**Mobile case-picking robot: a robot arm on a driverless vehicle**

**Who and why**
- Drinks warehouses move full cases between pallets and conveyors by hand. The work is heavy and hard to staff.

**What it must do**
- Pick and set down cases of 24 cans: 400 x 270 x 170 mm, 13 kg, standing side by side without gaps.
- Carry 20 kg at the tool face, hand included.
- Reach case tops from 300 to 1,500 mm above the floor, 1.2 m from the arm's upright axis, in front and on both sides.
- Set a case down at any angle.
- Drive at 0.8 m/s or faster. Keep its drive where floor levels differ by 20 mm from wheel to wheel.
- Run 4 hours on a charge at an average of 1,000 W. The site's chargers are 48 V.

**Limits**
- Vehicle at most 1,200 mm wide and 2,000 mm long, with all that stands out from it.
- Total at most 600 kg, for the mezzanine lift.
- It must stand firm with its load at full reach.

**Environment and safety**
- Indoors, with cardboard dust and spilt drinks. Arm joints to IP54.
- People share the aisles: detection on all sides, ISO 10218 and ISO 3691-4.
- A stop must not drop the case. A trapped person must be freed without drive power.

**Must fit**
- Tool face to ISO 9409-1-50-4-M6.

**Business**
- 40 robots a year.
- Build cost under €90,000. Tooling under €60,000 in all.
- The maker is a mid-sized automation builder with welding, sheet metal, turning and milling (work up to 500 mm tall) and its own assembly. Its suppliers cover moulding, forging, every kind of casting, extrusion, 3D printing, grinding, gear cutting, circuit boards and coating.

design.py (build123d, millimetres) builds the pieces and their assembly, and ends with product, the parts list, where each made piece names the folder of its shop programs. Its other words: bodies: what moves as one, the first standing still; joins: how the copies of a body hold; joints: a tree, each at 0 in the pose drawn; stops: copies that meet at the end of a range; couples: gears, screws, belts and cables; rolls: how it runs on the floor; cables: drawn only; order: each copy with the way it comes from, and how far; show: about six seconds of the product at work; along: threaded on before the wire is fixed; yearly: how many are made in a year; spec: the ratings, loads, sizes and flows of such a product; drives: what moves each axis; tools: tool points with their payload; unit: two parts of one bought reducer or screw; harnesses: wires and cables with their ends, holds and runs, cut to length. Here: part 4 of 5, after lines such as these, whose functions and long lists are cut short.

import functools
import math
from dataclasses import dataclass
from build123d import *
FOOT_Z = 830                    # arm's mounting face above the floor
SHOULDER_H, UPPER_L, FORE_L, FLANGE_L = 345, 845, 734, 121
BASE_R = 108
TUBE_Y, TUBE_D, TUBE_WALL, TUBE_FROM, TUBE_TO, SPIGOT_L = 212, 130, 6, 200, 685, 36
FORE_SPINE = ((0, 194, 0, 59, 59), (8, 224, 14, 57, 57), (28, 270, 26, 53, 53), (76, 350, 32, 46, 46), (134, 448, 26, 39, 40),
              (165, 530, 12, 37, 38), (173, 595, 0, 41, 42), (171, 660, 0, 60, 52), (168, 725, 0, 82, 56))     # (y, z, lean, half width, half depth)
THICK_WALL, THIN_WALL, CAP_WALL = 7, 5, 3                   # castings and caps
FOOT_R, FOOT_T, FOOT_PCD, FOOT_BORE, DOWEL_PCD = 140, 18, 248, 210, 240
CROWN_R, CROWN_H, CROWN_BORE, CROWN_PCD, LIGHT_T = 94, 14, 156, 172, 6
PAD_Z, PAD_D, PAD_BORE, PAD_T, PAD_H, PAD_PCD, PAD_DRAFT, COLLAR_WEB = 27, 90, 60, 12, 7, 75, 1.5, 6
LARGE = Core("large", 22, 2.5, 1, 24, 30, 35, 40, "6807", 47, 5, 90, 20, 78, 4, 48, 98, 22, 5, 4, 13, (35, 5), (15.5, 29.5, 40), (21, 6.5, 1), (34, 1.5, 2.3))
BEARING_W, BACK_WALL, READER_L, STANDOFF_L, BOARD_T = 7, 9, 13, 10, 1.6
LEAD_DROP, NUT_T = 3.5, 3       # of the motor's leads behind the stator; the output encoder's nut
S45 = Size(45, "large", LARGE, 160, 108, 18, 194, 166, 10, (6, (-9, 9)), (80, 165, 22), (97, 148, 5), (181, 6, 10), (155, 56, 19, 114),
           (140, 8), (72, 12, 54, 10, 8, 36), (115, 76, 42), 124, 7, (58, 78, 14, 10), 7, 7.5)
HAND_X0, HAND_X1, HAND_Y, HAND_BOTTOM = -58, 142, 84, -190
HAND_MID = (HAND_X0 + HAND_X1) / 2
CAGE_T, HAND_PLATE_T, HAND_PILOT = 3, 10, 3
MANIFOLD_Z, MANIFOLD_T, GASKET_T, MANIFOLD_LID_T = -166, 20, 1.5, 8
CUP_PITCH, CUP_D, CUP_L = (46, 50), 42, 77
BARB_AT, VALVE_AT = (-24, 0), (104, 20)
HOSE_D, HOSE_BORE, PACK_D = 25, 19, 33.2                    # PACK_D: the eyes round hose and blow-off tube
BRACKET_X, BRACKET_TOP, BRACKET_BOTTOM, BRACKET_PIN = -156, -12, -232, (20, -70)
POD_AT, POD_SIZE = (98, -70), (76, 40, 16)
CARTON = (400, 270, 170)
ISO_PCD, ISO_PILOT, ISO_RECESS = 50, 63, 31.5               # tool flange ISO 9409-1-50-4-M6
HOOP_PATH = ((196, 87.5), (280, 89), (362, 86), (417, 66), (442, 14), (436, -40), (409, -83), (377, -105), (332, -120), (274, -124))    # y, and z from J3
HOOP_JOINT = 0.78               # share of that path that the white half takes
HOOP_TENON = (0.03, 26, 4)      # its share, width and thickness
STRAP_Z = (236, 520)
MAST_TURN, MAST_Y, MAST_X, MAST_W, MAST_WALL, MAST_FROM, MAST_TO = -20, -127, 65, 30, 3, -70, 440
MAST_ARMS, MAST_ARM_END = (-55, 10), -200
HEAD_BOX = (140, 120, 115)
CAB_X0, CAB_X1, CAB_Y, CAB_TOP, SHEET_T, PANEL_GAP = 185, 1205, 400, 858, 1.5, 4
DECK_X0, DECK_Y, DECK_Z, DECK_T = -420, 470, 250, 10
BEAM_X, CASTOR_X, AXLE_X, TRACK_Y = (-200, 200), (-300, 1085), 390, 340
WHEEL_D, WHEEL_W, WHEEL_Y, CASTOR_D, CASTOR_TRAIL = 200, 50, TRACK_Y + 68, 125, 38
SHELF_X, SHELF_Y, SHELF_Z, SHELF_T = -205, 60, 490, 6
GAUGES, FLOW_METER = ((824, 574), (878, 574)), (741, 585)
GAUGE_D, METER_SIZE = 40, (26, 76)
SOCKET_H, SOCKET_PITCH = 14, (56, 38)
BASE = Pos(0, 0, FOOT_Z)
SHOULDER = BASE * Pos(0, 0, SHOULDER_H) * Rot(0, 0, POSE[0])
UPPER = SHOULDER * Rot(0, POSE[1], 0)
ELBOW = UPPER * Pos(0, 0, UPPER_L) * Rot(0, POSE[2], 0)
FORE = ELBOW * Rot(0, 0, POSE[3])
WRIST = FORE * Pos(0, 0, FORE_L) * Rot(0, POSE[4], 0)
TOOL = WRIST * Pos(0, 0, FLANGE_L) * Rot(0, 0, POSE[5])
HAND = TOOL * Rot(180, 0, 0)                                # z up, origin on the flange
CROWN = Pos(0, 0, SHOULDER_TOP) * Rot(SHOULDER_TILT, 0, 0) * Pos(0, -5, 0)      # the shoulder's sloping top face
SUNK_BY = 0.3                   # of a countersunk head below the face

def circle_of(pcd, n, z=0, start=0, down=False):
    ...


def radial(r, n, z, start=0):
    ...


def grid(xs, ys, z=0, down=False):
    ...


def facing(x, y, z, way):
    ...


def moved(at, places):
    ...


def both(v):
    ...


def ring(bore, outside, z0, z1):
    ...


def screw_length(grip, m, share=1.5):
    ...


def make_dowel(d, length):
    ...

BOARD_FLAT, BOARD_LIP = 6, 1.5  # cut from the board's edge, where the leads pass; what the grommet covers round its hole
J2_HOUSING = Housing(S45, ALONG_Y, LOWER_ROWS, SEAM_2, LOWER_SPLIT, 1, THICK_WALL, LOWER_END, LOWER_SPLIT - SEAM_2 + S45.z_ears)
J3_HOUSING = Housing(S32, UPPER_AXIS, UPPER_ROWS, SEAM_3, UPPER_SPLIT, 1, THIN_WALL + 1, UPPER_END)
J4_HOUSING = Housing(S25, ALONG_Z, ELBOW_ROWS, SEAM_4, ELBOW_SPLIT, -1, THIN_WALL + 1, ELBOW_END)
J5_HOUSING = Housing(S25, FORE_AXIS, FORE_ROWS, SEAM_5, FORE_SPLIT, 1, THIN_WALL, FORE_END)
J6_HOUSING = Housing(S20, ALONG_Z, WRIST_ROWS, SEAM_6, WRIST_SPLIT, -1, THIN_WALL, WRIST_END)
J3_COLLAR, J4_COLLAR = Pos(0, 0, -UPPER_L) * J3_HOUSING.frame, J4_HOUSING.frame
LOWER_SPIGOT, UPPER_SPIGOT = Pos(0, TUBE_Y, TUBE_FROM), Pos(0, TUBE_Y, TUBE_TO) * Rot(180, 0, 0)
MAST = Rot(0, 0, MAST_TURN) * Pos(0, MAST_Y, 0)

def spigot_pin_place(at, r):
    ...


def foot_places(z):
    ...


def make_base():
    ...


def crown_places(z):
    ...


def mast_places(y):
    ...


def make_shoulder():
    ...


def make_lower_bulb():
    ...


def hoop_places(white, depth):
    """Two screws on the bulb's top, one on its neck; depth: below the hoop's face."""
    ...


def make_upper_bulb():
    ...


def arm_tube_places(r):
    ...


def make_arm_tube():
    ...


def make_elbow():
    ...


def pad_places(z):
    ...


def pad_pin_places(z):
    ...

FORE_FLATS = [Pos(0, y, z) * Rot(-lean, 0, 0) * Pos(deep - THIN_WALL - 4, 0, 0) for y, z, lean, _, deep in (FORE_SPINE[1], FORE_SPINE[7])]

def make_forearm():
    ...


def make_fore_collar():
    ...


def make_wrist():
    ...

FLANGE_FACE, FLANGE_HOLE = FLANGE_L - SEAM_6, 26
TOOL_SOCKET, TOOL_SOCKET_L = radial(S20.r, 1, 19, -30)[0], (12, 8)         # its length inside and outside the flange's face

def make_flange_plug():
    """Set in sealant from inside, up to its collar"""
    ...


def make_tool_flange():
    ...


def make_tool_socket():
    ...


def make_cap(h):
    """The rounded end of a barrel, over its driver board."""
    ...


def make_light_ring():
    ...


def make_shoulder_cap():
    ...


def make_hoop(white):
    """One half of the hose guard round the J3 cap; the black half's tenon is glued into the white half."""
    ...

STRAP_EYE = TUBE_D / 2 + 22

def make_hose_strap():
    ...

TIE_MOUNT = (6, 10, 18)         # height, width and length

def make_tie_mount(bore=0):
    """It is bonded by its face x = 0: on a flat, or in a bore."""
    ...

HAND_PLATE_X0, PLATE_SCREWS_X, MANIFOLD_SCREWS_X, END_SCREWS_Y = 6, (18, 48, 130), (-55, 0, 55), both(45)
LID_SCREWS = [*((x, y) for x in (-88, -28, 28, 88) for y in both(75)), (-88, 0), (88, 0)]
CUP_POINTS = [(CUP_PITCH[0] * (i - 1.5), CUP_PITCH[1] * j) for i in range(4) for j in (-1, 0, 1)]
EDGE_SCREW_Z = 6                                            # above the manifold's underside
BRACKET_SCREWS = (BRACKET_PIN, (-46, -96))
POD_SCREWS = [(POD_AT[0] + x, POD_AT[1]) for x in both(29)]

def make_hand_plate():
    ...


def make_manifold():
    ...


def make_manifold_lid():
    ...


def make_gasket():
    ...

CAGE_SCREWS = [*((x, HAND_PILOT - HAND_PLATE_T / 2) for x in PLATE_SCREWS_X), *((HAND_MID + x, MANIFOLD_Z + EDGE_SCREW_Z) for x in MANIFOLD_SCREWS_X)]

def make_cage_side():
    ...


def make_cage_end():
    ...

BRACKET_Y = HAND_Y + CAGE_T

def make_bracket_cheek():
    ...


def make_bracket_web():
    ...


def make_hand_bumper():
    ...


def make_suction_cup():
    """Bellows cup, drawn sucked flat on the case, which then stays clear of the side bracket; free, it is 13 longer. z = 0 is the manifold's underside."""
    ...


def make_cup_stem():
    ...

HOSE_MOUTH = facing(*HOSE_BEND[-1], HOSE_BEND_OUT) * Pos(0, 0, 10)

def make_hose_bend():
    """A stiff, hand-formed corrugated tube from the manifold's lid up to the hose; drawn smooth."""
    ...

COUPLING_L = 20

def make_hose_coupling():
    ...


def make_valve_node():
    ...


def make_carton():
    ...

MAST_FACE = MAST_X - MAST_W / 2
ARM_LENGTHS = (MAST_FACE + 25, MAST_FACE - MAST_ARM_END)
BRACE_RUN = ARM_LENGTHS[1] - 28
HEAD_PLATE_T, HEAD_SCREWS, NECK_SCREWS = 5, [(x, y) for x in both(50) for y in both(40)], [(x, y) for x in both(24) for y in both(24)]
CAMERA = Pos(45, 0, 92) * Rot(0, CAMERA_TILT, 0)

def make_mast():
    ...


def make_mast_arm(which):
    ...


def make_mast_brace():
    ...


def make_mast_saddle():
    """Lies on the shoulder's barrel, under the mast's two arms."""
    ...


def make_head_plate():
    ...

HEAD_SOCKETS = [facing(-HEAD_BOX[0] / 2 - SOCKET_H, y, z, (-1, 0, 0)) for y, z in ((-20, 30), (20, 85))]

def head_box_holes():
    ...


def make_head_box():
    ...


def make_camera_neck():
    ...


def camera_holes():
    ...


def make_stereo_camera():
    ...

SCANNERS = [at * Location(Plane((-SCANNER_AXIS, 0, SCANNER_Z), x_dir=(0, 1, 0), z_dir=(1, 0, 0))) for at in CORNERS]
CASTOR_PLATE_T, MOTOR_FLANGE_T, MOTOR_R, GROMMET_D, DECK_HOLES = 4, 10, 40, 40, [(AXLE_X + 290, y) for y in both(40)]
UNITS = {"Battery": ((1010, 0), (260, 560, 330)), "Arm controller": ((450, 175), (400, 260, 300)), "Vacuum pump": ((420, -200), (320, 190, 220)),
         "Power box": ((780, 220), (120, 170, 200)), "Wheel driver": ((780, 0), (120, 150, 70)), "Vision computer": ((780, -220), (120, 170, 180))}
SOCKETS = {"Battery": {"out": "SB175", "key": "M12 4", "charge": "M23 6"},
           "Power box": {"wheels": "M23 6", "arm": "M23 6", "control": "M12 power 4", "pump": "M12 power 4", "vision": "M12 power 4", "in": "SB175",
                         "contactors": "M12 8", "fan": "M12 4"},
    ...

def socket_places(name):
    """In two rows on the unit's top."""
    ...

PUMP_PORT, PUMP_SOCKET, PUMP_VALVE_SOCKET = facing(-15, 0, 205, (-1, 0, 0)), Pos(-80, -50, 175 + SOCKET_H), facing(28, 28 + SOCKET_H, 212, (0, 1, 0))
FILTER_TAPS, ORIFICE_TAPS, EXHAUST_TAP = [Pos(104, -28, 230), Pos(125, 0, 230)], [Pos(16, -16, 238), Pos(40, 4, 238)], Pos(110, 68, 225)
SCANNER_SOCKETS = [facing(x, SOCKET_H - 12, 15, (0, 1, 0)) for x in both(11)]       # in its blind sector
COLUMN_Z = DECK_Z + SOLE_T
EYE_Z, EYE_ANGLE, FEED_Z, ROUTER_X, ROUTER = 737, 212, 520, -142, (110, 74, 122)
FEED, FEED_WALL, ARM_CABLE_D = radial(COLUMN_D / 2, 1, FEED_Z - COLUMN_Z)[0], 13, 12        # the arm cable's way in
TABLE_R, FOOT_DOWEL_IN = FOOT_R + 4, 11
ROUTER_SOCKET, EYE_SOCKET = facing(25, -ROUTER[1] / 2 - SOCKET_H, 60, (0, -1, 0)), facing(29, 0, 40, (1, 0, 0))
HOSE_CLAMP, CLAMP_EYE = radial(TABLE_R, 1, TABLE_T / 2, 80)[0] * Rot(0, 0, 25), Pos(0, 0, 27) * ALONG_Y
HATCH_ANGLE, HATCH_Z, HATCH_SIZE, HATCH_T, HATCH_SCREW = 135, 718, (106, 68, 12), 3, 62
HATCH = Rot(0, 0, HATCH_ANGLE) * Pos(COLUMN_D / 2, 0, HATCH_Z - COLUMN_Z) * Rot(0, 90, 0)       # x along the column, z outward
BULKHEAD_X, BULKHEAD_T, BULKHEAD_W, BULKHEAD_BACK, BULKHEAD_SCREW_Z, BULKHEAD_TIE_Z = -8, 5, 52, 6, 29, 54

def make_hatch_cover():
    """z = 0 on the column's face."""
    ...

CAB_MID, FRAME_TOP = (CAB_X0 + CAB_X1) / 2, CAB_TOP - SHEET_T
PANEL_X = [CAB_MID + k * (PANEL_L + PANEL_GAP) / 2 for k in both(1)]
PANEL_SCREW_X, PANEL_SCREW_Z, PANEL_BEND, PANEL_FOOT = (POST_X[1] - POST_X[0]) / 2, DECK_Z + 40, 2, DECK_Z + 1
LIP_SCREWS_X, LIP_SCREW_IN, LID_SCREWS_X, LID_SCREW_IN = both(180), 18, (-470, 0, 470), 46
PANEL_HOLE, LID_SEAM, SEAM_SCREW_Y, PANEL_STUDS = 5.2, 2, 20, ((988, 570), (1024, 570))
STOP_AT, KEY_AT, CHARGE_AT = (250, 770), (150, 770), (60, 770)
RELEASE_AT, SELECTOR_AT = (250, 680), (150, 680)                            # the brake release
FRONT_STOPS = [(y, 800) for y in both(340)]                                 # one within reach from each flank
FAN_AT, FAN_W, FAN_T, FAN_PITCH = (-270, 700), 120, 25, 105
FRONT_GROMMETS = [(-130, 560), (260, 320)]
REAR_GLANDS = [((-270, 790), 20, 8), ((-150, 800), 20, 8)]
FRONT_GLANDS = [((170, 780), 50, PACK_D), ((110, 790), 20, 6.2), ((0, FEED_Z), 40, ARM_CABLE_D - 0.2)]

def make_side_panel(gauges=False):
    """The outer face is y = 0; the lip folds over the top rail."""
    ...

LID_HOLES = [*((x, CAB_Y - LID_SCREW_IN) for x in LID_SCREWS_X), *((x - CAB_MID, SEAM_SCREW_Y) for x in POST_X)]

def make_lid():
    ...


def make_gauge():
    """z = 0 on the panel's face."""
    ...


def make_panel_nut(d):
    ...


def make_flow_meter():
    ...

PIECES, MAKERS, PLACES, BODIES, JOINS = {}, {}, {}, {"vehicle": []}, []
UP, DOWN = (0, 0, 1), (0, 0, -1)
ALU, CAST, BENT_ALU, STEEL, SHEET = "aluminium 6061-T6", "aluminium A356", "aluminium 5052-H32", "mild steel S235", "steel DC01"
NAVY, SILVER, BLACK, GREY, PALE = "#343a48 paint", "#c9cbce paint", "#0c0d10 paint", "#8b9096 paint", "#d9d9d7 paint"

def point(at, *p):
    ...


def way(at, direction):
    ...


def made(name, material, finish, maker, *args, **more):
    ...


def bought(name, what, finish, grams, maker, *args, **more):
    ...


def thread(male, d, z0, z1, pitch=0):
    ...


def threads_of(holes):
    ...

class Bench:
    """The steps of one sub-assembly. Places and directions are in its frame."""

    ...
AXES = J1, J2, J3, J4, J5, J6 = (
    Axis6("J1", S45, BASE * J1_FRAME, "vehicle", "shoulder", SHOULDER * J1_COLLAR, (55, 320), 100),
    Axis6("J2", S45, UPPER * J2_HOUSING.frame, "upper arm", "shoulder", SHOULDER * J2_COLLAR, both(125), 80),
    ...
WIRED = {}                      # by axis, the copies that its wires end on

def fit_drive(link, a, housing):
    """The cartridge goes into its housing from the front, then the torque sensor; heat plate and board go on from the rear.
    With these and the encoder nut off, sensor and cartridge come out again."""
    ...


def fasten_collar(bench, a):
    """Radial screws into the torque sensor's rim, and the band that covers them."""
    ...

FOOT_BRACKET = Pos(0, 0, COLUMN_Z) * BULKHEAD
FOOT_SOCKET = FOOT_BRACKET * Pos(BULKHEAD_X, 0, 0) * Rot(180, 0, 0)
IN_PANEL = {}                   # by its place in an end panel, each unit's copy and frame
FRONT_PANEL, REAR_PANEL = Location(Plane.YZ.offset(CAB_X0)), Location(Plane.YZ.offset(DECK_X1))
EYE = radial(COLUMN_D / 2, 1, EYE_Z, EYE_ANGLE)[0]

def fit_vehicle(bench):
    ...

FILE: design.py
def close_cabinet(bench):
    hatch = Pos(0, 0, COLUMN_Z) * HATCH
    bench.put(made("Hatch cover", "PA12", "grey plastic", make_hatch_cover), hatch, way(hatch, UP))
    bench.screw(moved(hatch, grid(both(HATCH_SCREW), [0], HATCH_T)), 5, 10, "ISO7380")
    for turn in (0, 180):
        half = Pos(CAB_MID, 0, FRAME_TOP) * Rot(0, 0, turn)
        bench.put(made("Lid", SHEET, BLACK, make_lid), half)
        bench.screw([half * Pos(x, y, SHEET_T) for x, y in LID_HOLES], 4, 6, "ISO7380")
    for side in both(1):
        for x in PANEL_X:
            at = Pos(x, side * CAB_Y, 0) * Rot(0, 0, 180 * (side > 0))
            if side < 0 and x > CAB_MID:
                panel = Bench("gauge panel")
                sheet = panel.put(made("Gauge panel", SHEET, BLACK, make_side_panel, True), at)
                for u, z in GAUGES:
                    spot = Pos(u, -CAB_Y, z) * Rot(90, 0, 0)
                    panel.put(bought("Gauge", "panel vacuum gauge 40 mm", "white plastic", 70, make_gauge, threads=[thread(True, GAUGE_D, 0, -26, 1.5)]), spot, (0, -1, 0))
                    panel.put(bought("Gauge nut", "ring nut M40 x 1.5", "black plastic", 6, make_panel_nut, GAUGE_D,
                                     threads=[thread(False, GAUGE_D, -SHEET_T, -SHEET_T - 6, 1.5)]), spot, (0, 1, 0))
                panel.put(bought("Flow meter", "snap-in air flow indicator 26 x 76", "white plastic", 60, make_flow_meter, material="PC"),
                          Pos(FLOW_METER[0], -CAB_Y, FLOW_METER[1]) * Rot(90, 0, 0), (0, -1, 0), snap=sheet)
                panel.screw([facing(u, -CAB_Y, z, (0, -1, 0)) for u, z in PANEL_STUDS], 4, 10, "ISO7380", finish="stainless steel")
                panel.unit([("Lock nut", facing(u, SHEET_T - CAB_Y, z, (0, 1, 0)), "vehicle") for u, z in PANEL_STUDS], (0, 1, 0), 20)
                bench.mount(panel, (0, -1, 0))
            else:
                bench.put(made("Side panel", SHEET, BLACK, make_side_panel), at, (0, side, 0))
            bench.screw(moved(at, [*(facing(u, 0, PANEL_SCREW_Z, (0, -1, 0)) for u in both(PANEL_SCREW_X)), *grid(LIP_SCREWS_X, [LIP_SCREW_IN], CAB_TOP)]), 4, 6, "ISO7380")


TIE_MOUNTS = [at * Rot(0, 0, turn) * Pos(TUBE_D / 2 - TUBE_WALL, 0, 2 * SPIGOT_L) for at, turn in ((LOWER_SPIGOT, 90), (UPPER_SPIGOT, -90))]


def fit_tee(bench, name, frame, on, housed):
    """The bare casting goes over the tail of the last joint's wires, which is drawn out at its rear before the next cartridge fills it."""
    housing = bench.put(name, frame, way(on.frame, UP), 120, on.output)
    fasten_collar(bench, on)
    fit_drive(bench, housed, housing)


def build_forearm():
    """Its wires are tied into the bare casting, from both ends."""
    link = Bench("forearm", FORE, "forearm")
    casting = link.put(made("Forearm", CAST, NAVY, make_forearm))
    base = bought("Tie base", "bonded cable tie base 10 x 18", "white plastic", 1, make_tie_mount, material="PA6")
    for at, opening in zip(FORE_FLATS, (J4_COLLAR, J5_HOUSING.frame)):
        to_axis = (opening * Pos(0, 0, (opening.inverse() * at).position.Z)).position - at.position
        link.put(base, at, tuple(to_axis.normalized()), round(to_axis.length), then=way(opening, (0, 0, -120)), glue=casting)
    for at, drive_in in zip(pad_pin_places(PAD_Z), (link.dowel, link.diamond_pin)):
        drive_in(J4_COLLAR * at, 6, 14, 9, press=casting)
    link.put(made("Forearm collar", ALU, NAVY, make_fore_collar), J4_COLLAR, DOWN)
    link.screw(moved(J4_COLLAR, pad_places(PAD_Z - COLLAR_WEB)), 6, 18)
    fit_drive(link, J5, casting)
    return link


def fit_arm(bench):
    base = Bench("base", BASE)
    fit_drive(base, J1, base.put(made("Base", CAST, SILVER, make_base)))
    first, second = circle_of(DOWEL_PCD, 2, FOOT_Z, 90)
    bench.put(bought("Foot dowel", "ISO2338 8x20", "steel", 0, make_dowel, 8, 20), first * Pos(0, 0, -FOOT_DOWEL_IN), press="Table-1")
    bench.diamond_pin(second, 8, 20, FOOT_DOWEL_IN, press="Table-1")
    bench.mount(base)
    bench.screw(foot_places(FOOT_Z + FOOT_T), 12, 35)
    bench.put(made("Shoulder", CAST, NAVY, make_shoulder), SHOULDER, body="shoulder")
    fasten_collar(bench, J1)

    upper = Bench("upper arm", UPPER, "upper arm")
    lower_bulb = upper.put(made("Lower bulb", CAST, NAVY, make_lower_bulb))
    middle = Bench("arm tube", UPPER, "upper arm")
    tube = middle.put(made("Arm tube", ALU, "#a9abad paint", make_arm_tube), glue=lower_bulb)
    for at in TIE_MOUNTS:
        middle.put(bought("Tie mount", "bonded cable tie saddle 10 x 18", "white plastic", 1, make_tie_mount, TUBE_D - 2 * TUBE_WALL, material="PA6"), at, way(at, DOWN), 90, glue=tube)
    upper.mount(middle)
    upper_bulb = upper.put(made("Upper bulb", CAST, NAVY, make_upper_bulb), glue=tube)
    for at, bulb in ((LOWER_SPIGOT, lower_bulb), (UPPER_SPIGOT, upper_bulb)):
        upper.dowel(spigot_pin_place(at, TUBE_D / 2 - SUNK_BY), 6, 14, 14, press=[tube, bulb])
    upper.screw(arm_tube_places(TUBE_D / 2 - SUNK_BY), 6, 16, "ISO10642", finish="zinc steel")
    fit_drive(upper, J2, lower_bulb)
    fit_drive(upper, J3, upper_bulb)
    bench.mount(upper, way(J2.frame, DOWN))
    fasten_collar(bench, J2)

    fit_tee(bench, made("Elbow", CAST, NAVY, make_elbow), ELBOW, J3, J4)
    bench.mount(build_forearm(), way(J4.frame, UP))
    fasten_collar(bench, J4)
    fit_tee(bench, made("Wrist", CAST, NAVY, make_wrist), WRIST, J5, J6)
    nose = Bench("flange", J6.collar, "hand")
    flange = nose.put(made("Tool flange", "aluminium 7075-T6", "aluminium", make_tool_flange))
    nose.put(bought("Tool socket", "sealed M8 panel socket, 4 pins, with a GH header behind", "chrome", 6, make_tool_socket, threads=[thread(True, 8, 0, -TOOL_SOCKET_L[0], 0.5)]),
             TOOL_SOCKET, way(TOOL_SOCKET, UP), 20)
    nose.put(bought("Flange plug", f"collared blanking plug {FLANGE_HOLE} x 4", "black plastic", 3, make_flange_plug, material="ABS"), Pos(0, 0, FLANGE_FACE - 10), DOWN, glue=flange)
    bench.mount(nose, way(TOOL, UP))
    fasten_collar(bench, J6)


STRAPS = [UPPER * Pos(0, TUBE_Y, z) * Rot(0, 0, angle) for z, angle in zip(STRAP_Z, (170, -72))]
LED_AT = SHOULDER * CROWN * Pos(0, 0, LIGHT_T - 3)


def close_arm(bench):
    for a, h, frame in ((J2, J2_HOUSING, UPPER), (J3, J3_HOUSING, UPPER), (J4, J4_HOUSING, ELBOW), (J5, J5_HOUSING, FORE), (J6, J6_HOUSING, WRIST)):
        m = a.size.core.cap_m
        bench.put(made(f"{a.name} cap", "PA12", NAVY, make_cap, h), frame, way(a.frame, DOWN), body=a.housed)
        bench.screw(moved(frame, h.cap_places(CAP_WALL)), m, screw_length(CAP_WALL, m), body=a.housed)
    crown = SHOULDER * CROWN
    bench.put(made("Light ring", "acrylic", "white plastic", make_light_ring), crown, way(crown, UP), 30, "shoulder")
    lamp = Bench("shoulder cap", body="shoulder")
    cap = lamp.put(made("Shoulder cap", "PA12", NAVY, make_shoulder_cap), crown * Pos(0, 0, LIGHT_T))
    lamp.put(bought("Lamp ring", "status lamp ring 148 mm, 24 colour LEDs, 12 V 2 W", "white plastic", 20, ring, 126, 148, 0, 3), LED_AT, way(crown, DOWN), glue=cap)
    bench.mount(lamp, way(crown, UP), 30)
    bench.screw(moved(SHOULDER, crown_places(LIGHT_T + CAP_WALL)), 4, 16, body="shoulder")
    hoop = Bench("hoop", UPPER, "upper arm")
    black = hoop.put(made("Black hoop", "PA12", "black plastic", make_hoop, False))
    tenon = Spline(HOOP_PATH) % (HOOP_JOINT - HOOP_TENON[0] / 2)
    hoop.put(made("White hoop", "PA12", "white plastic", make_hoop, True), come=(0, -tenon.X, -tenon.Y), travel=30, glue=black)
    bench.mount(hoop, way(UPPER, (0, 1, 0)), 160)
    for white in (False, True):
        bench.screw(moved(UPPER, hoop_places(white, 5)), 5, 16 if white else 12, body="upper arm")
    for at in STRAPS:
        bench.put(bought("Hose strap", "hook-and-loop hose strap 20 wide, with a hose eye", "black rubber", 45, make_hose_strap, material="rubber"),
                  at, "wound", body="upper arm", tie="Arm tube-1")


HEAD = Pos(MAST_X, 0, MAST_TO + HEAD_PLATE_T) * Rot(0, 0, -MAST_TURN)


def fit_mast(bench):
    frame, back = SHOULDER * MAST, Rot(0, -90, 0)
    mast = Bench("mast", frame, "shoulder")
    pole = mast.put(made("Mast", ALU, PALE, make_mast), Pos(MAST_X, 0, MAST_FROM))
    for k, title in enumerate(("Short mast arm", "Long mast arm")):
        arm = mast.put(made(title, ALU, PALE, make_mast_arm, k), Pos(MAST_FACE, 0, MAST_ARMS[k]) * back, (-1, 0, 0), weld=pole)
    mast.put(made("Mast brace", ALU, PALE, make_mast_brace), Pos(MAST_FACE - BRACE_RUN, 0, MAST_ARMS[1] + MAST_W / 2) * Rot(0, 45, 0), (0, -1, 0), weld=[pole, arm])
    mast.put(made("Head plate", ALU, PALE, make_head_plate), HEAD * Pos(0, 0, -HEAD_PLATE_T), weld=pole)
    mast.plug(facing(MAST_X, 0, MAST_FROM, DOWN), pole)
    for length, tube in zip(ARM_LENGTHS, ("Short mast arm-1", arm)):
        mast.plug(Pos(MAST_FACE - length, 0, MAST_ARMS[tube == arm]) * back, tube)
    mast.put(bought("Head box", "video encoder in a sealed case, power over Ethernet, 15 W", "white plastic", 700, make_head_box, threads=threads_of(head_box_holes())), HEAD)
    mast.screw([HEAD * Pos(x, y, -HEAD_PLATE_T) * Rot(180, 0, 0) for x, y in HEAD_SCREWS], 5, 14)
    top = HEAD * Pos(0, 0, HEAD_BOX[2])
    mast.put(made("Camera neck", "PA12", "black plastic", make_camera_neck), top)
    mast.screw([top * Pos(x, y, 5) for x, y in NECK_SCREWS], 4, 12)
    mast.put(bought("Stereo camera", "stereo camera, USB, 5 V 3 W", "black plastic", 250, make_stereo_camera, threads=threads_of(camera_holes())), top * CAMERA)
    mast.screw(moved(top * CAMERA, grid([4], both(24), -5, True)), 4, 12)
    bench.put(made("Mast saddle", "PA12", "white plastic", make_mast_saddle), SHOULDER * Rot(0, 0, MAST_TURN), way(frame, (0, -1, 0)), 30, "shoulder")
    bench.mount(mast, way(frame, (0, -1, 0)))
    bench.screw(moved(SHOULDER, mast_places(MAST_Y + MAST_W / 2 - MAST_WALL)), 6, 14, body="shoulder")


LID_TOP = MANIFOLD_Z + MANIFOLD_T + 0.85 * GASKET_T + MANIFOLD_LID_T      # the gasket is squeezed by 15%
COUPLING = Pos(*BARB_AT, LID_TOP) * HOSE_MOUTH


def fit_hand(main):
    bench = Bench("hand", HAND, "hand")
    bench.steps = main.steps
    pinned = Bench("hand plate", HAND, "hand")
    top = pinned.put(made("Hand plate", ALU, "aluminium", make_hand_plate), Pos(0, 0, HAND_PILOT - HAND_PLATE_T))
    pinned.put(bought("Flange dowel", "ISO2338 6x12", "steel", 0, make_dowel, 6, 12), Pos(ISO_PCD / 2, 0, -5), press=top)
    bench.mount(pinned, DOWN)
    bench.screw(circle_of(ISO_PCD, 4, HAND_PILOT - HAND_PLATE_T, 45, True), 6, 16)

    pad, floor = Bench("suction pad", HAND, "hand"), Pos(HAND_MID, 0, MANIFOLD_Z)
    pad.put(made("Manifold", ALU, "black", make_manifold), floor)
    pad.put(made("Gasket", "rubber NBR", "black rubber", make_gasket), floor * Pos(0, 0, MANIFOLD_T))
    pad.put(made("Manifold lid", ALU, "black", make_manifold_lid), Pos(HAND_MID, 0, LID_TOP - MANIFOLD_LID_T))
    pad.screw([Pos(HAND_MID + x, y, LID_TOP) for x, y in LID_SCREWS], 4, 16)
    bend = pad.put(bought("Hose bend", "formable corrugated tube 25 x 260 with an M20 x 1.5 swivel stud and sealing ring", "black plastic", 70, make_hose_bend,
                          threads=[thread(True, 20, 0, -8)]), Pos(*BARB_AT, LID_TOP))
    pad.put(bought("Hose coupling", "push-in coupling with strainer and non-return flap for a 19 mm vacuum hose", "black plastic", 30, make_hose_coupling),
            COUPLING, way(COUPLING, UP), 20, press=bend)
    pad.put(bought("Valve node", "normally closed blow-off valve with vacuum switch, 12 V 2 W, M10 stem with sealing ring", "#2c62c4 plastic", 120, make_valve_node,
                   threads=[thread(True, 10, 0, -8)]), Pos(*VALVE_AT, LID_TOP))
    for x, y in CUP_POINTS:
        stem = pad.put(bought("Cup stem", "barbed suction cup stem M10 with sealing ring and self-closing valve", "chrome", 20, make_cup_stem,
                              threads=[thread(True, 10, 0, 9)]), floor * Pos(x, y, 0), DOWN)
        pad.put(bought("Suction cup", f"bellows suction cup {CUP_D} mm, polyurethane", "#3f9a62 plastic", 12, make_suction_cup, material="TPU"), floor * Pos(x, y, 0), DOWN, snap=stem)
    for x, k in ((HAND_X0, -1), (HAND_X1, 1)):
        pad.put(made("Cage end", BENT_ALU, PALE, make_cage_end), Location(Plane.YZ.offset(x - CAGE_T * (k > 0))), (k, 0, 0))
        pad.screw([facing(x, y, MANIFOLD_Z + EDGE_SCREW_Z, (k, 0, 0)) for y in END_SCREWS_Y], 4, 10, "ISO7380", finish="stainless steel")
    on_cage = lambda points, k, out=0: [facing(x, k * (BRACKET_Y + out), z, (0, k, 0)) for x, z in points]
    for k in both(1):
        side = Bench("near cage side" if k < 0 else "far cage side", HAND, "hand")
        sheet = side.put(made("Cage side", BENT_ALU, PALE, make_cage_side), Location(Plane.XZ.offset(HAND_Y if k < 0 else -BRACKET_Y)))
        side.clinch([facing(x, k * HAND_Y, z, (0, -k, 0)) for x, z in BRACKET_SCREWS], sheet)
        pad.mount(side, (0, k, 0))
        pad.screw(on_cage(CAGE_SCREWS[3:], k), 4, 10, "ISO7380", finish="stainless steel")
    bench.mount(pad, DOWN)
    for k in both(1):
        bench.screw(on_cage(CAGE_SCREWS[:3], k), 4, 10, "ISO7380", finish="stainless steel")
    bracket = Bench("side bracket", HAND, "hand")
    web = bracket.put(made("Bracket web", BENT_ALU, PALE, make_bracket_web), Location(Plane.YZ.offset(BRACKET_X)))
    for k in both(1):
        bracket.put(made("Bracket cheek", BENT_ALU, PALE, make_bracket_cheek), Location(Plane.XZ.offset(BRACKET_Y if k < 0 else -BRACKET_Y - CAGE_T)), (0, k, 0), weld=web)
    bench.mount(bracket, (-1, 0, 0))
    for k in both(1):
        bench.screw(on_cage(BRACKET_SCREWS, k, CAGE_T), 5, 8, "ISO7380")
    bench.put(made("Hand bumper", "PA12", "white plastic", make_hand_bumper), Pos(POD_AT[0], -BRACKET_Y, POD_AT[1]) * Rot(90, 0, 0), (0, -1, 0))
    bench.screw(on_cage(POD_SCREWS, -1, 4), 3, 8)


def pick_case(bench):
    bench.put(bought("Carton", "case of 24 cans", "#f0a41e paint", 13000, make_carton, prop=True),
              HAND * Pos(HAND_MID, 0, MANIFOLD_Z - CUP_L - CARTON[2]), DOWN, body="hand")


ORDER = Bench("robot")
for stage in (fit_vehicle, fit_arm, fit_hand, close_arm, fit_mast, close_cabinet, pick_case):
    stage(ORDER)


# ---------------------------------------------------------------- wiring
# 48 V: battery (80 A fuse; the key switch wakes it, the rear socket charges it) -> power box, over 35 mm2. Its time-lag fuses, with lasting amps:
#   behind the two contactors: the arm's drives 25 A (20; 45 for two seconds), the wheel driver 32 A (24; 55 for two seconds);
#   never switched: the controller's own supply 4 A (2), the pump 15 A (9), the vision computer 5 A (3), the fan 1 A (0.2).
# The controller makes 24 V for scanners, stop lines, pump valve and contactor coils; it precharges the drives, then closes the contactors.
# Any of the three stop buttons drops the contactors and both stop lines, and the brakes close. A scanner calls a monitored standstill, with the drives on.
# To free a person without drive power: while the rear release button is held, the controller puts its own, never switched 48 V on the RESCUE line (fused 2 A).
#   That feeds only the boards' logic and brakes. The joint that the selector names opens its brake, and shorts its motor's phases so that it sinks slowly.
# 48 V, a twisted CAN pair, the stop lines and RESCUE run from the controller to the bulkhead socket in the column, and from board to board through the hollow shafts:
#   to J3 on three AWG18 a pole; from there, behind an 8 A fuse on J3's board, on two AWG22 a pole. The controller and J6's solder jumper end the CAN line.
# Each board makes its own 12 V and 3.3 V, and fuses its logic, its brake and its 12 V outlet; it holds an opened brake at half voltage.
# Its sockets: J3 motor, J4 brake, J5 both encoders, J6 torque sensor, J9 the lamp (first board) or the flange's tool socket (last board).
# Each wheel motor has one hybrid cable, with brake and encoder. The vision computer feeds cameras and router through their data cables.
# Air: cups -> manifold -> non-return flap -> hose -> change-over valve -> orifice -> filter -> pump, which runs on through a stop.
# To let go, the change-over valve shuts the hose and lets the pump draw from the room; its exhaust, at 0.2 bar, passes the hand's valve. Unpowered, both valves hold the case.
HARNESSES, CABLES = [], []
PLUS_X, MINUS_X = (1, 0, 0), (-1, 0, 0)
BUILT = f"Button nut-{len(PLACES['Button nut'])}"       # the step after which the cabinet is wired
# nets by pin, and each net's colour
MAIN_PORT, WRIST_PORT, DATA_PORT = ("GND",) * 3 + ("+48V",) * 3, ("GND", "GND", "WRIST", "WRIST"), ("CANH", "CANL", "STOP1", "STOP2", "RESCUE")
SMALL_PORT = ("GND", "+48V", "STOP1", "CANH", "RESCUE", "GND", "+48V", "STOP2", "CANL")
LAMP_PORT, TOOL_PORT = ("AUX", "LAMP", "GND"), ("AUX", "HELD", "GND", "BLOW")
COLOURS = {"GND": "black", "+48V": "red", "WRIST": "red", "CANH": "yellow", "CANL": "green", "STOP1": "white", "STOP2": "grey", "RESCUE": "orange",
           "AUX": "brown", "LAMP": "blue", "HELD": "white", "BLOW": "blue"}
# free lengths by harness, in the order of its runs
FREE_LENGTHS = {
    **{f"{a.name} {lead}": [length] for a in AXES for lead, length in (("stator", {45: 135, 32: 130}.get(a.size.name, 105)), ("brake", 65), ("reader", 55))},
    "Foot": [120, 115, 40], "Arm cable": [405, 124, 170], "Shoulder": [70, 65, 45, 234, 90, 70, 65, 45, 230, 90, 55, 255, 190], "Upper arm": [50, 55, 40, 45, 280, 350, 220],
    "Elbow": [80, 65, 45, 206, 70, 240], "J4 shaft": [55, 37, 193, 45, 155], "Forearm": [140, 495, 170],
    "Wrist": [55, 37, 193, 45, 170], "Tool": [50, 37, 171, 37, 125], "Valve lead": [150],
    "Battery lead": [480], "Arm supply": [450], "Control supply": [450], "Wheel supply": [370], "Vision supply": [535], "Contactor lead": [535], "Wheel bus": [620],
    "Vision link": [630], "Pump supply": [1035], "Pump valve lead": [330], "Stop lead": [770], "Left stop lead": [725], "Right stop lead": [320], "Key lead": [295],
    "Release lead": [770], "Selector lead": [870], "Charge lead": [225], "Fan lead": [1070], "Wheel motor 1": [720], "Wheel motor 2": [720],
    "Front scanner": [710, 125, 125, 415], "Rear scanner": [1070, 360, 405],
    "Rear scanner data": [630, 400, 495], "Router link": [1025], "Eye link": [1065], "Gauge hose 1": [510], "Gauge hose 2": [565], "Meter hose": [480], "Meter return": [465],
    "Hose pack": [70, 270, 780, 163, 1600, 350, 1400, 420, 51, 265], "Head link": [875, 1310, 210, 145, 335], "Camera lead": [365]}


def end(on, by, at, out=UP, **more):
    return {"on": on, "by": by, "at": point(at, 0, 0, 0), "out": way(at, out), **more}


def led(at, *points):
    return [point(at, *p) for p in points]


def harness(name, after, ends, runs, holds=(), **content):
    """runs: ends, holds and points in turn, and last of all the run's other words. The free lengths are filled in."""
    lengths, laid = iter(FREE_LENGTHS.get(name, ())), []
    for run in runs:
        *stops, words = run if isinstance(run[-1], dict) else [*run, {}]
        laid.append({"via": [v for stop in stops[:-1] for v in ([stop, next(lengths, 0)] if isinstance(stop, str) else [stop])] + stops[-1:], **words})
    HARNESSES.append({"name": name, "after": after, "ends": ends, "holds": dict(holds), "runs": laid, **content})


def board_end(a, ref, **more):
    return {"board": WIRED[a.name]["board"], "ref": ref, **more}

def wire_cartridge(a):
    """The leads of motor, brake and encoders pass the board's flat, and turn into their sockets."""
    s, c, on = a.size, a.size.core, WIRED[a.name]
    large, edge, z = c is LARGE, c.board_d / 2 - BOARD_FLAT, s.z_board
    gauge, amps = {45: (16, 12), 32: (16, 7), 25: (20, 7), 20: (20, 3.5)}[s.name]      # a wire; the large motors have two to a phase
    phases = [(net, f"AWG{gauge} silicone {colour}", amps) for net, colour in zip("UVW", ("red", "white", "black"))]
    signals = [(net, "AWG28 PTFE " + colour, 0.1) for net, colour in zip(("+3V3", "GND", "SCK", "MISO", "CS1", "CS2"), ("red", "black", "yellow", "green", "white", "blue"))]
    coil = [("COIL", "AWG26 PTFE red", 0.5), ("BRAKE", "AWG26 PTFE blue", 0.5)]
    side, outer, loop = (19, c.brake_d / 2 + 5, 43) if large else (12, c.brake_d / 2 + 3.5, 27)
    for title, ref, at, wires, points in (
            ("stator", "J3", radial(s.motor[0] / 2 - 2.5, 1, s.z_stator - LEAD_DROP), phases * (1 + large),
             [(max(s.can / 2 + 7, outer), 0, s.z_back - 2), (outer + 2, 0, s.z_brake), (edge + 4 + 2 * large, 0, z - 18), (edge - 2, 0, z - loop)]),
            ("brake", "J4", radial(c.brake_d / 2, 1, s.z_brake + 6, 24), coil, [(edge + 2, side, z), (edge - 2, side, z - 17)]),
            ("reader", "J5", radial(c.brake_d / 2, 1, s.z_brake - 3, -24), signals, [(edge + 2, -side, z), (edge - 3, -side, z - 17)])):
        plug = board_end(a, ref, fitted_in_place=title == "stator")
        harness(f"{a.name} {title}", on["grip"], {"a": end(on[title], "lead", a.frame * at[0], pitch=0.5), "b": plug},
                [["a", *led(a.frame, *points), "b", {"cover": "braid"} if title == "stator" else {}]],
                wires=[[net, f"a.{k}", f"b.{k}", size, amps] for k, (net, size, amps) in enumerate(wires, 1)])


def breakout(at, *p, along=UP):
    return {"at": point(at, *p), "along": way(at, along)}


# A board's ports. Each plug: its socket, its nets, and the top of its wires' arch (x, y, and below the board) on their way to the grommet.
PORTS = {"first": (("J1", MAIN_PORT, (-4, 12, -40)), ("J7", DATA_PORT, (-12, 13, -27))),
         "second": (("J2", MAIN_PORT, (-4, -12, -40)), ("J8", DATA_PORT, (-12, -13, -27))),
         "wrist": (("J10", WRIST_PORT, (-10, 19, -38)), ("J7", DATA_PORT, (-12, 13, -27))),
         "in": (("J1", SMALL_PORT, (-3, 10, -30)),), "out": (("J2", SMALL_PORT, (-3, -10, -30)),), "tool": (("J9", TOOL_PORT, (-11, -5, -22)),)}


class Link:
    """The harness from one joint's board to the next. Its contacts are crimped on the bench, and click into their housings after threading."""

    def __init__(self):
        self.ends, self.holds, self.runs, self.wires, self.pins = {}, {}, [], [], []

    def plugs(self, a, port):
        keys = [f"{a.name}_{ref}" for ref, _, _ in PORTS[port]]
        self.ends.update({key: board_end(a, ref, fitted_in_place=True, keyed="like ports carry the same nets") for key, (ref, _, _) in zip(keys, PORTS[port])})
        self.pins.append([(net, f"{key}.{k}") for key, (_, nets, _) in zip(keys, PORTS[port]) for k, net in enumerate(nets, 1)])
        return keys

    def finish(self, key, words, nets):
        self.ends[key] = words
        self.pins.append([(net, f"{key}.{k}") for k, net in enumerate(nets, 1)])
        return key

    def shaft(self, a, port):
        """From a board up its hollow shaft: the wires twist between the board's grommet and the bush, where the torque sensor's lead joins them."""
        s, on, grip, bush = a.size, WIRED[a.name], a.name + "_grip", a.name + "_bush"
        self.holds.update({grip: {"by": on["grip"], **breakout(a.frame, 0, 0, s.z_board - BOARD_T / 2)}, bush: {"by": on["bush"], **breakout(a.collar, 0, 0, s.z_top - 1)}})
        for key, (_, _, (x, y, z)) in zip(self.plugs(a, port), PORTS[port]):
            self.runs.append([key, point(a.frame, x, y, s.z_board + z), grip])
        socket, gauges = a.name + "_torque", a.name + "_gauges"
        face, r = a.collar * Pos(0, 0, s.z_top), s.window[0]
        lead, arch = (Pos(0, r + 4, 6), [(0, 7, 18), (0, r - 2, 18)]) if s.core is LARGE else (facing(0, r + 1.5, 4.5, (0, -1, 0)), [(0, 7, 11), (0, r - 12, 9)])
        self.ends.update({socket: board_end(a, "J6", fitted_in_place=True), gauges: end(on["gauges"], "lead", face * lead, pitch=1, row=way(face, PLUS_X))})
        self.runs += [[socket, point(a.frame, -9, 0, s.z_board - 20), grip], [grip, bush], [bush, *led(face, *arch), gauges]]
        self.wires += [[net, f"{socket}.{k}", f"{gauges}.{k}", "AWG28 PTFE " + colour, 0.02]
                       for k, (net, colour) in enumerate(zip(("+3V3", "GND", "TQA", "TQB"), ("red", "black", "white", "green")), 1)]
        return bush

    def round_edge(self, a, port, y):
        """Both plugs of a large board, in arches from a fork beside them."""
        name, z = a.name + "_edge", a.size.z_board
        self.holds[name] = breakout(a.frame, -12, y, z - 24)
        for key, x, top in zip(self.plugs(a, port), (-10, -18), (38, 33)):
            self.runs.append([key, point(a.frame, x, 0.75 * y, z - top), name])
        return name

    def ties(self, name, places, d):
        """Ties round the bundle, d across, on each copy of a mount."""
        self.holds.update({f"tie{k}": {"tie": f"{name}-{k}", **breakout(at, -TIE_MOUNT[0] - d / 2, 0, 0)} for k, at in enumerate(places, 1)})

    def later(self, a, step=None):
        """This joint's end hangs loose until its board is on, or until that step."""
        for key, words in (*self.ends.items(), *self.holds.items()):
            if key.startswith(a.name):
                words["after"] = step or WIRED[a.name]["grip"]

    def lay(self, name, after, trunk, size, amps):
        """size, amps: of each supply wire. CANH and CANL are one ready-twisted pair from plug to plug."""
        start, stop = (sorted(pins, key=lambda pin: list(COLOURS).index(pin[0])) for pins in self.pins)
        wires, pair = [], {"kind": "2x0.14 PTFE twisted pair robot cable", "d": 1.8, "cores": []}
        for (net, p), (other, q) in zip(start, stop):
            kind, load = (size, amps) if net in (*MAIN_PORT, "WRIST", "AUX") else ("AWG26 PTFE", 1 if net == "RESCUE" else 0.2)
            if net.startswith("CAN"):
                (pair["from"], first), (pair["to"], second) = p.split("."), q.split(".")
                pair["cores"].append([net, first, second, COLOURS[net], load])
            else:
                wires.append([net if net == other else f"{net}>{other}", p, q, f"{kind} {COLOURS[net]}", load])
        harness(name, after, self.ends, [*self.runs, trunk], self.holds, wires=[*wires, *self.wires], cables=[pair] * bool(pair["cores"]))


def unit_end(name, key):
    return end(name + "-1", SOCKETS[name][key], Pos(*UNITS[name][0], DECK_Z) * socket_places(name)[key], keyed="labels and lengths")


def through(hole):
    """Points on both sides of a grommet in the front panel, from inside."""
    return led(FRONT_PANEL, (*hole, 20), (*hole, -20))


def panel_end(spot, by):
    label, at = IN_PANEL[spot]
    return end(label, by, at * Pos(0, 0, -42), DOWN)


def gland(spot, *_):
    label, at = IN_PANEL[spot]
    return {"by": label, **breakout(at, 0, 0, 4.5)}


def wire_arm():
    for a in AXES:
        wire_cartridge(a)
    # The bulkhead socket's tail is tied to its bracket, and plugged into J1 while the base hangs just above the table. Gland and grommet grip the arm cable.
    link, nets = Link(), (*MAIN_PORT, *DATA_PORT)
    link.finish("socket", end("Foot socket-1", "lead", FOOT_SOCKET * Pos(0, 0, -14), DOWN, pitch=1), nets)
    link.holds["tie"] = {"tie": "Socket bracket-1", **breakout(FOOT_BRACKET, BULKHEAD_X, 0, BULKHEAD_TIE_Z)}
    power, data = link.plugs(J1, "first")
    link.runs += [[power, *led(BASE, (8, 30, -20), (28, 12, -22), (12, -4, -24)), "tie"], [data, *led(BASE, (-34, 18, -12), (-36, -8, -18), (-18, -10, -26)), "tie"]]
    link.lay("Foot", "@bulkhead", ["socket", "tie", {"cover": "braid"}], "AWG18 silicone", 6.7)
    cores = [[net, str(k), str(k), *((COLOURS[net], 6.7) if net in MAIN_PORT else (COLOURS[net] + " 0.25 mm2", 1 if net == "RESCUE" else 0.2))] for k, net in enumerate(nets, 1)]
    harness("Arm cable", BUILT, {"a": unit_end("Arm controller", "arm"), "b": end("Foot socket-1", "M23 12", FOOT_SOCKET * Pos(0, 0, SOCKET_H))},
            [["a", [375, 80, 690], [300, 18, 560], "gland", "grommet", [10, 2, FEED_Z + 25], "b"]],
            {"gland": gland(*FRONT_GLANDS[2]), "grommet": {"by": "Column grommet-1", **breakout(PLACES["Column grommet"][0], 0, 0, FEED_WALL / 2)}},
            cables=[{"kind": "11x1.5 hybrid cable, CAN on a foiled twisted pair", "d": ARM_CABLE_D, "from": "a", "to": "b", "cores": cores}])

    link = Link()
    trunk = [link.shaft(J1, "second"), *led(SHOULDER, (0, 12, -45), (0, 50, -8)), link.shaft(J2, "second")]
    link.ends.update(lamp_socket=board_end(J1, "J9", fitted_in_place=True), lamp=end("Lamp ring-1", "JST PH 3", LED_AT * Pos(0, -68, 0), DOWN))
    link.runs += [["lamp_socket", point(J1.frame, -12, 10, S45.z_board - 25), "J1_grip"], ["J1_bush", *led(SHOULDER, (35, -30, -40), (45, -60, 30)), "lamp"]]
    link.wires += [[net, f"lamp_socket.{k}", f"lamp.{k}", "AWG28 PTFE " + COLOURS[net], 0.2] for k, net in enumerate(LAMP_PORT, 1)]
    link.later(J2, "@upper arm")        # a hand threads it through the shoulder's open crown
    link.lay("Shoulder", WIRED["J1"]["grip"], trunk, "AWG18 silicone", 5.5)

    # tied into the loose tube, before the bulbs go over its tails
    link = Link()
    link.ties("Tie mount", PLACES["Tie mount"], 8.4)
    trunk = [link.round_edge(J2, "first", 58), *led(UPPER, (-4, 290, 74), (0, 262, 140), (0, 252, 215)), "tie1", "tie2",
             *led(UPPER, (0, 252, 670), (-4, 246, 750), (-12, 266, 789)), link.round_edge(J3, "second", -45), {"cover": "braid"}]
    link.later(J2)
    link.later(J3)
    link.lay("Upper arm", "Tie mount-2", trunk, "AWG18 silicone", 3.5)

    # Each shaft is threaded while its output face is still open.
    link = Link()
    trunk = [link.shaft(J3, "wrist"), *led(ELBOW, (0, 48, -14), (-22, 36, -50), (-26, 4, -78), (-2, -8, -84), (0, 14, -58)), *link.plugs(J4, "in")]
    link.later(J4)
    link.lay("Elbow", WIRED["J3"]["grip"], trunk, "AWG22 silicone", 3)

    # At the forearm's root a plug pair is closed in the open gap; then both tails coil into the root as the collar slides home.
    link, pair = Link(), {"by": "Micro-Fit 2x5", "at": point(FORE, 0, -26, 212), "body": "forearm"}
    trunk = [link.shaft(J4, "out"), *led(FORE, (-4, 6, 200), (-22, 26, 212), (-42, 2, 212), (-36, -20, 212)),
             link.finish("pair", {**pair, "out": way(FORE, MINUS_X), "mates": "Forearm.pair", "fitted_in_place": True, "after": "@forearm"}, SMALL_PORT)]
    link.lay("J4 shaft", WIRED["J4"]["grip"], trunk, "AWG22 silicone", 2)
    link = Link()
    link.ties("Tie base", PLACES["Tie base"], 5.8)
    trunk = [link.finish("pair", {**pair, "out": way(FORE, PLUS_X), "mates": "J4 shaft.pair", "after": "@forearm"}, SMALL_PORT),
             *led(FORE, (30, -16, 222), (16, 8, 228), (22, 28, 214), (36, 14, 204)), "tie1",
             *led(FORE, *((deep - 16, y, z) for y, z, _, _, deep in FORE_SPINE[2:7])), "tie2", *led(FORE, (38, 199, 705), (34, 226, 724), (15, 257, 740)),
             *link.plugs(J5, "in"), {"cover": "braid"}]
    link.later(J5)
    link.lay("Forearm", "Tie base-2", trunk, "AWG22 silicone", 2)

    link = Link()
    trunk = [link.shaft(J5, "out"), *led(WRIST, (6, 37, -10), (29, 18, -38), (30.5, 7, -62), (26, 6, -85), (6, 15, -95)), *link.plugs(J6, "in")]
    link.later(J6)
    link.lay("Wrist", WIRED["J5"]["grip"], trunk, "AWG22 silicone", 1)
    # The tool lead is plugged while the flange is held off; its slack then lies in a loop inside the flange.
    link, socket = Link(), J6.collar * TOOL_SOCKET
    trunk = [link.shaft(J6, "tool"), *led(J6.collar, (-10, 4, 21), (-28, -2, 21), (-22, -22, 21), (-2, -20, 20), (14, -10, 19)),
             link.finish("socket", end("Tool socket-1", "JST GH 4", socket * Pos(0, 0, -TOOL_SOCKET_L[0]), DOWN, row=way(socket, (0, 1, 0)), fitted_in_place=True), TOOL_PORT)]
    link.lay("Tool", WIRED["J6"]["grip"], trunk, "AWG26 PTFE", 0.2)
    cable("Valve lead", "@suction pad", end("Tool socket-1", "M8 4", socket * Pos(0, 0, TOOL_SOCKET_L[1]), exit=way(HAND, DOWN)),
          end("Valve node-1", "M8 4", VALVE * Pos(-20, 0, 36), MINUS_X), led(HAND, (58, 36, -35), (26, 24, -75)), "4x0.25 cable", 4.5, 0.2)


def cable(name, after, start, stop, points, kind, d, amps=0.1, **words):
    harness(name, after, {"a": start, "b": stop}, [["a", *map(list, points), "b", words]], cables=[{"kind": kind, "d": d, "from": "a", "to": "b", "amps": amps}])


def wire_cabinet():
    battery, box = unit_end("Battery", "out"), unit_end("Power box", "in")
    harness("Battery lead", BUILT, {"a": {**battery, "row": list(PLUS_X)}, "b": {**box, "row": list(PLUS_X)}}, [["a", [935, 40, 735], [850, 150, 690], "b"]],
            wires=[[net, f"a.{k}", f"b.{k}", "35 mm2 flex " + COLOURS[net], 58] for k, net in enumerate(("+48V", "GND"), 1)])
    for name, start, stop, top, kind, d, amps in (      # amps in a core; the two heavy cables have three cores a pole
            ("Arm supply", ("Power box", "arm"), ("Arm controller", "in"), 700, "6x2.5 power cable", 12, 6.7),
            ("Control supply", ("Power box", "control"), ("Arm controller", "control"), 680, "2x1.5 power cable", 7, 2),
            ("Wheel supply", ("Power box", "wheels"), ("Wheel driver", "in"), 590, "6x2.5 power cable", 12, 8),
            ("Vision supply", ("Power box", "vision"), ("Vision computer", "in"), 640, "2x1.5 power cable", 7, 3),
            ("Contactor lead", ("Power box", "contactors"), ("Arm controller", "contactors"), 700, "8x0.25 cable", 6, 0.5),
            ("Wheel bus", ("Wheel driver", "bus"), ("Arm controller", "wheels"), 660, "5x0.25 screened cable", 5.5, 0.1),
            ("Vision link", ("Vision computer", "arm"), ("Arm controller", "vision"), 670, "Cat6", 6, 0.1)):
        a, b = unit_end(*start), unit_end(*stop)
        cable(name, BUILT, a, b, [[*(p + share * (q - p) for p, q in zip(a["at"][:2], b["at"][:2])), top] for share in (0.3, 0.75)], kind, d, amps)
    cable("Pump supply", BUILT, unit_end("Power box", "pump"), end("Vacuum pump-1", "M12 power 4", PUMP * PUMP_SOCKET),
          [(705, 260, 570), (680, -20, 520), (600, -300, 540), (400, -300, 560)], "2x2.5 power cable", 8, 9)
    cable("Pump valve lead", BUILT, unit_end("Arm controller", "valve"), end("Vacuum pump-1", "M12 4", PUMP * PUMP_VALVE_SOCKET),
          [(428, 40, 640), (442, -20, 520)], "4x0.5 cable", 5.5, 0.3)
    for name, key, spot, points in (("Stop lead", "stop", STOP_AT, [(560, 265, 760), (900, 260, 780)]), ("Left stop lead", "left stop", FRONT_STOPS[0], [(425, 40, 790), (380, -290, 800)]),
                                    ("Right stop lead", "right stop", FRONT_STOPS[1], [(390, 320, 760)]), ("Release lead", "release", RELEASE_AT, [(560, 325, 730), (900, 315, 700)])):
        cable(name, BUILT, unit_end("Arm controller", key), panel_end(spot, "M12 4"), points, "4x0.5 cable", 5.5)
    cable("Selector lead", BUILT, unit_end("Arm controller", "selector"), panel_end(SELECTOR_AT, "M12 8"), [(500, 205, 770), (900, 190, 760)], "8x0.25 cable", 6)
    cable("Key lead", BUILT, unit_end("Battery", "key"), panel_end(KEY_AT, "M12 4"), [(1010, 110, 750)], "4x0.5 cable", 5.5)
    cable("Charge lead", BUILT, unit_end("Battery", "charge"), panel_end(CHARGE_AT, "lead"), [(1070, 25, 750)], "2x4 power cable", 9.5, 20)
    cable("Fan lead", BUILT, unit_end("Power box", "fan"), end("Fan-1", "lead", FRONT_PANEL * Pos(*FAN_AT, SHEET_T) * Pos(FAN_W / 2, 40, FAN_T / 2), PLUS_X),
          [(780, 270, 730), (480, 0, 810), (260, -120, 790)], "2x0.5 cable", 5, 0.2)
    for (x, y), key, k in zip(DECK_HOLES, ("left", "right"), (2, 1)):
        side = math.copysign(1, y)
        cable(f"Wheel motor {k}", BUILT, unit_end("Wheel driver", key), end(f"Wheel motor-{k}", "lead", Pos(AXLE_X + MOTOR_R, (TRACK_Y - 170) * side, WHEEL_D / 2), PLUS_X),
              [(715, y, 460), (x, y, 380), (x, y, 215), (x - 70, 2.5 * y, 115)], "hybrid servo cable", 10, 12)
    (front, _), rear = (moved(at, SCANNER_SOCKETS) for at in SCANNERS)
    harness("Front scanner", BUILT, {"a": unit_end("Arm controller", "front"), "b": end("Scanner-1", "M12 8", front)},
            [["a", [370, 245, 650], [235, 260, 560], [228, 260, 370], through(FRONT_GROMMETS[1])[1], "pad1", "pad2", "pad3", [-330, 330, 300],
              *led(SCANNERS[0], (-10, 160, -10), (-7, 95, 20)), "b"]],
            {f"pad{k}": {"by": "tape", "on": "Deck-1", **breakout(Location(), x, 260, DECK_Z + 3.5, along=MINUS_X)} for k, x in enumerate((20, -100, -220), 1)},
            cables=[{"kind": "8x0.25 cable", "d": 6, "from": "a", "to": "b", "amps": 0.2}])
    for name, start, socket, way_out, side, bulge, kind in (
            ("Rear scanner", ("Arm controller", "rear"), rear[0], REAR_GLANDS[0], -1, 60, "8x0.5 cable"),
            ("Rear scanner data", ("Vision computer", "rear"), rear[1], REAR_GLANDS[1], 1, 90, "black Cat6")):
        (y, z), inside = way_out[0], [490, 100, 760] if side < 0 else [880, -190, 720]
        harness(name, BUILT, {"a": unit_end(*start), "b": end("Scanner-2", "M12 8", socket, keyed="A and X coding")},
                [["a", inside, "gland", [CAB_X1 + bulge, y, z - 80], "pad", [CAB_X1 + 25 + 9 * side, -CAB_Y, 360], *led(SCANNERS[1], (9 * side + 10, 165, 15), (7 * side, 95, 20)), "b"]],
                {"gland": gland(*way_out), "pad": {"by": "tape", "on": "Rear panel-1", **breakout(REAR_PANEL, y, 480, SHEET_T + 4.5, along=(0, 1, 0))}},
                cables=[{"kind": kind, "colour": "black", "d": 8, "from": "a", "to": "b", "amps": 0.2}])
    y, z = FRONT_GROMMETS[0]
    cable("Router link", BUILT, unit_end("Vision computer", "router"), end("Radio router-1", "M12 8", Pos(ROUTER_X, 0, SHELF_Z) * ROUTER_SOCKET),
          [(690, -200, 600), *through((y - 5, z - 5)), (-60, -150, 545)], "Cat6", 6, 0.3)
    cable("Eye link", BUILT, unit_end("Vision computer", "eye"), end("Eye camera-1", "lead", EYE * EYE_SOCKET),
          [(690, -240, 620), *through((y + 5, z + 5)), (60, -100, 620), (-50, -80, 640)], "USB cable", 5, 0.4, cover="red sleeve")
    for name, tap, on, (x, z), depth in (("Gauge hose 1", FILTER_TAPS[0], "Gauge-1", GAUGES[0], 38), ("Gauge hose 2", FILTER_TAPS[1], "Gauge-2", GAUGES[1], 38),
                                         ("Meter hose", ORIFICE_TAPS[0], "Flow meter-1", (FLOW_METER[0], FLOW_METER[1] - 22), 30),
                                         ("Meter return", ORIFICE_TAPS[1], "Flow meter-1", (FLOW_METER[0], FLOW_METER[1] + 22), 30)):
        cable(name, "@gauge panel", end("Vacuum pump-1", "fitting", PUMP * tap), end(on, "fitting", Pos(x, depth - CAB_Y, z), (0, 1, 0)),
              [(580, -240, 640), (x - 40, -305, z + 50)], "PU hose 6x4", 6, 0)


def round_base(r, z, *angles):
    return [point(BASE * Rot(0, 0, a), r, 0, z) for a in angles]


def dress_arm():
    """The vacuum hose and the blow-off tube: through a gland and a clamp, round the base, through the straps' eyes, and round the wrist.
    They are tied to the hand with J6 at the middle of its travel, so that they twist equally each way."""
    ends = {"pump": end("Vacuum pump-1", "fitting", PUMP * PUMP_PORT), "exhaust": end("Vacuum pump-1", "fitting", PUMP * EXHAUST_TAP),
            "hand": end("Hose coupling-1", "fitting", HAND * COUPLING * Pos(0, 0, COUPLING_L)), "valve": end("Valve node-1", "fitting", VALVE * Pos(0, 0, 52))}
    holds = {"start": breakout(PUMP * PUMP_PORT, 0, 0, 70), "gland": gland(*FRONT_GLANDS[0]), "stop": breakout(HAND, -20, 113, 21, along=(-0.92, -0.38, -0.08)),
             **{f"strap{k}": {"by": f"Hose strap-{k}", **breakout(at, STRAP_EYE, 0, 0)} for k, at in enumerate(STRAPS, 1)},
             "clamp": {"by": "Hose clamp-1", **breakout(PLACES["Hose clamp"][0] * CLAMP_EYE, 0, 0, 0)},
             "wrist": {"tie": "Hand plate-1", **breakout(HAND, 85, -72, 21, along=(1, 0.3, -0.1))}}
    loop = [*round_base(150, 38, 115, 145, 180, 225, 270), *led(BASE, (132, -102, 46), (215, -10, 80), (360, 32, 92), (440, 35, 175)),
            *led(UPPER, (17, 457, -74), (-47, 427, -3), (-110, 345, 85), (-112, 258, 165))]
    span = [*led(UPPER, (70, 135, 640), (122, 150, 794)),
            *led(FORE, (-53, 130, 219), (-108, 85, 295), (-140, 30, 365), (-135, -15, 465), (-105, -55, 605), (-70, -125, 745)),
            *led(HAND, (-135, -74, 89), (-72, -102, 55), (-5, -101, 40))]
    harness("Hose pack", "@mast", ends,
            [["pump", "start"], ["exhaust", [490, -140, 530], [400, -170, 485], "start"], ["start", [245, -200, 540], [290, -140, 700], [345, 0, 770], [320, 125, 780], "gland"],
             ["gland", "clamp", *loop, "strap1", {"cover": "white sleeve"}],
             ["strap1", point(UPPER, -60, 140, 378), "strap2", *span, "wrist", *led(HAND, (150, 15, 24), (85, 112, 24)), "stop", {"cover": "white ties"}],
             ["stop", "hand"], ["stop", *led(HAND, (-45, 65, -20), (0, 45, -45), (80, 22, -45)), "valve"]], holds,
            cables=[{"kind": "black vacuum hose, 80 mm bend radius in constant motion", "colour": "black", "d": HOSE_D, "from": "pump", "to": "hand"}, {"kind": "blue PU hose", "d": 8, "from": "exhaust", "to": "valve"}])


def wire_mast():
    frame = SHOULDER * MAST
    ends = {"computer": unit_end("Vision computer", "head"), "head": end("Head box-1", "M12 8", frame * HEAD * HEAD_SOCKETS[0])}
    holds = {name: {"tie": "Mast-1", **breakout(frame, MAST_X, -MAST_W / 2 - 4, height)} for name, height in (("middle", 90), ("high", 230))}
    holds["low"] = {"tie": "Long mast arm-1", **breakout(frame, -100, -MAST_W / 2 - 4, MAST_ARMS[1], along=PLUS_X)}
    holds["gland"] = gland(*FRONT_GLANDS[1])
    loop = [[105, 128, 850], *round_base(135, 60, 100, 160, 220, 280, 340), *round_base(140, 130, 30), *round_base(190, 250, 75), point(frame, -190, -22, 0)]
    harness("Head link", "@mast", ends, [["computer", [700, -130, 700], [420, 70, 805], "gland"], ["gland", *loop, "low", {"cover": "white sleeve"}],
                                         ["low", "middle", "high", point(frame * HEAD, -150, -20, -50), "head"]], holds,
            cables=[{"kind": "Cat6 robot cable", "d": 6, "from": "computer", "to": "head", "amps": 0.4}])
    cable("Camera lead", "@mast", end("Head box-1", "M12 5", frame * HEAD * HEAD_SOCKETS[1]),
          end("Stereo camera-1", "USB-C", frame * HEAD * Pos(0, 0, HEAD_BOX[2]) * CAMERA * Pos(-26, 20, 23), MINUS_X),
          led(frame * HEAD, (-165, 20, 160), (-85, 20, 275)), "USB cable", 4.5, 0.6)


def lashing(body, points, d=6, finish="chrome"):
    ahead, behind = points[1:] + points[-1:], points[:1] + points[:-1]
    CABLES.append({"d": d, "finish": finish, "through": [[body, p, [round(v, 3) for v in (Vector(a) - Vector(b)).normalized()]] for p, a, b in zip(points, ahead, behind)]})


def lash_mast():
    """Steel lashings steady the mast against the shoulder; they are closed flat bands, drawn round and open."""
    r, y, z = BASE_R + 3.5, 104, -22
    side = [(r, y - 6, z), (r, 50, z), (r, 0, z), (103, -43, z)]
    slope = [(111.5, -7, -105), (111, 10, -55), (108, 27, 0), (101, 56, 42), (81, 78, 76), (44, 90, 110)]
    mirrored = lambda points: [(-u, v, w) for u, v, w in reversed(points)]
    lashing("shoulder", [point(SHOULDER * Rot(0, a, 0), 0, y, r) for a in range(-140, 141, 20)])
    lashing("shoulder", [*led(SHOULDER, *side), *led(SHOULDER * MAST, (86, -14, z), (MAST_X, -21, z), (44, -18, z), (-38, 9, z)), *led(SHOULDER, *mirrored(side))])
    lashing("shoulder", led(SHOULDER, *slope))
    lashing("shoulder", led(SHOULDER, *mirrored(slope)))
    lashing("upper arm", [point(UPPER * Pos(0, 0, UPPER_L) * Rot(0, a, 0), 0, 110, 83) for a in range(-175, 176, 25)], 3, "white plastic")
    # a long tie hangs the hose from the hoop; drawn as one strand
    lashing("upper arm", led(UPPER * Pos(0, 0, UPPER_L), (20, 226, 84), (58, 214, 60), (82, 196, 20), (92, 178, -40), (100, 162, -100)), 3, "white plastic")


VALVE, PUMP = HAND * Pos(*VALVE_AT, LID_TOP), Pos(*UNITS["Vacuum pump"][0], DECK_Z)
wire_arm()
wire_cabinet()
dress_arm()
wire_mast()
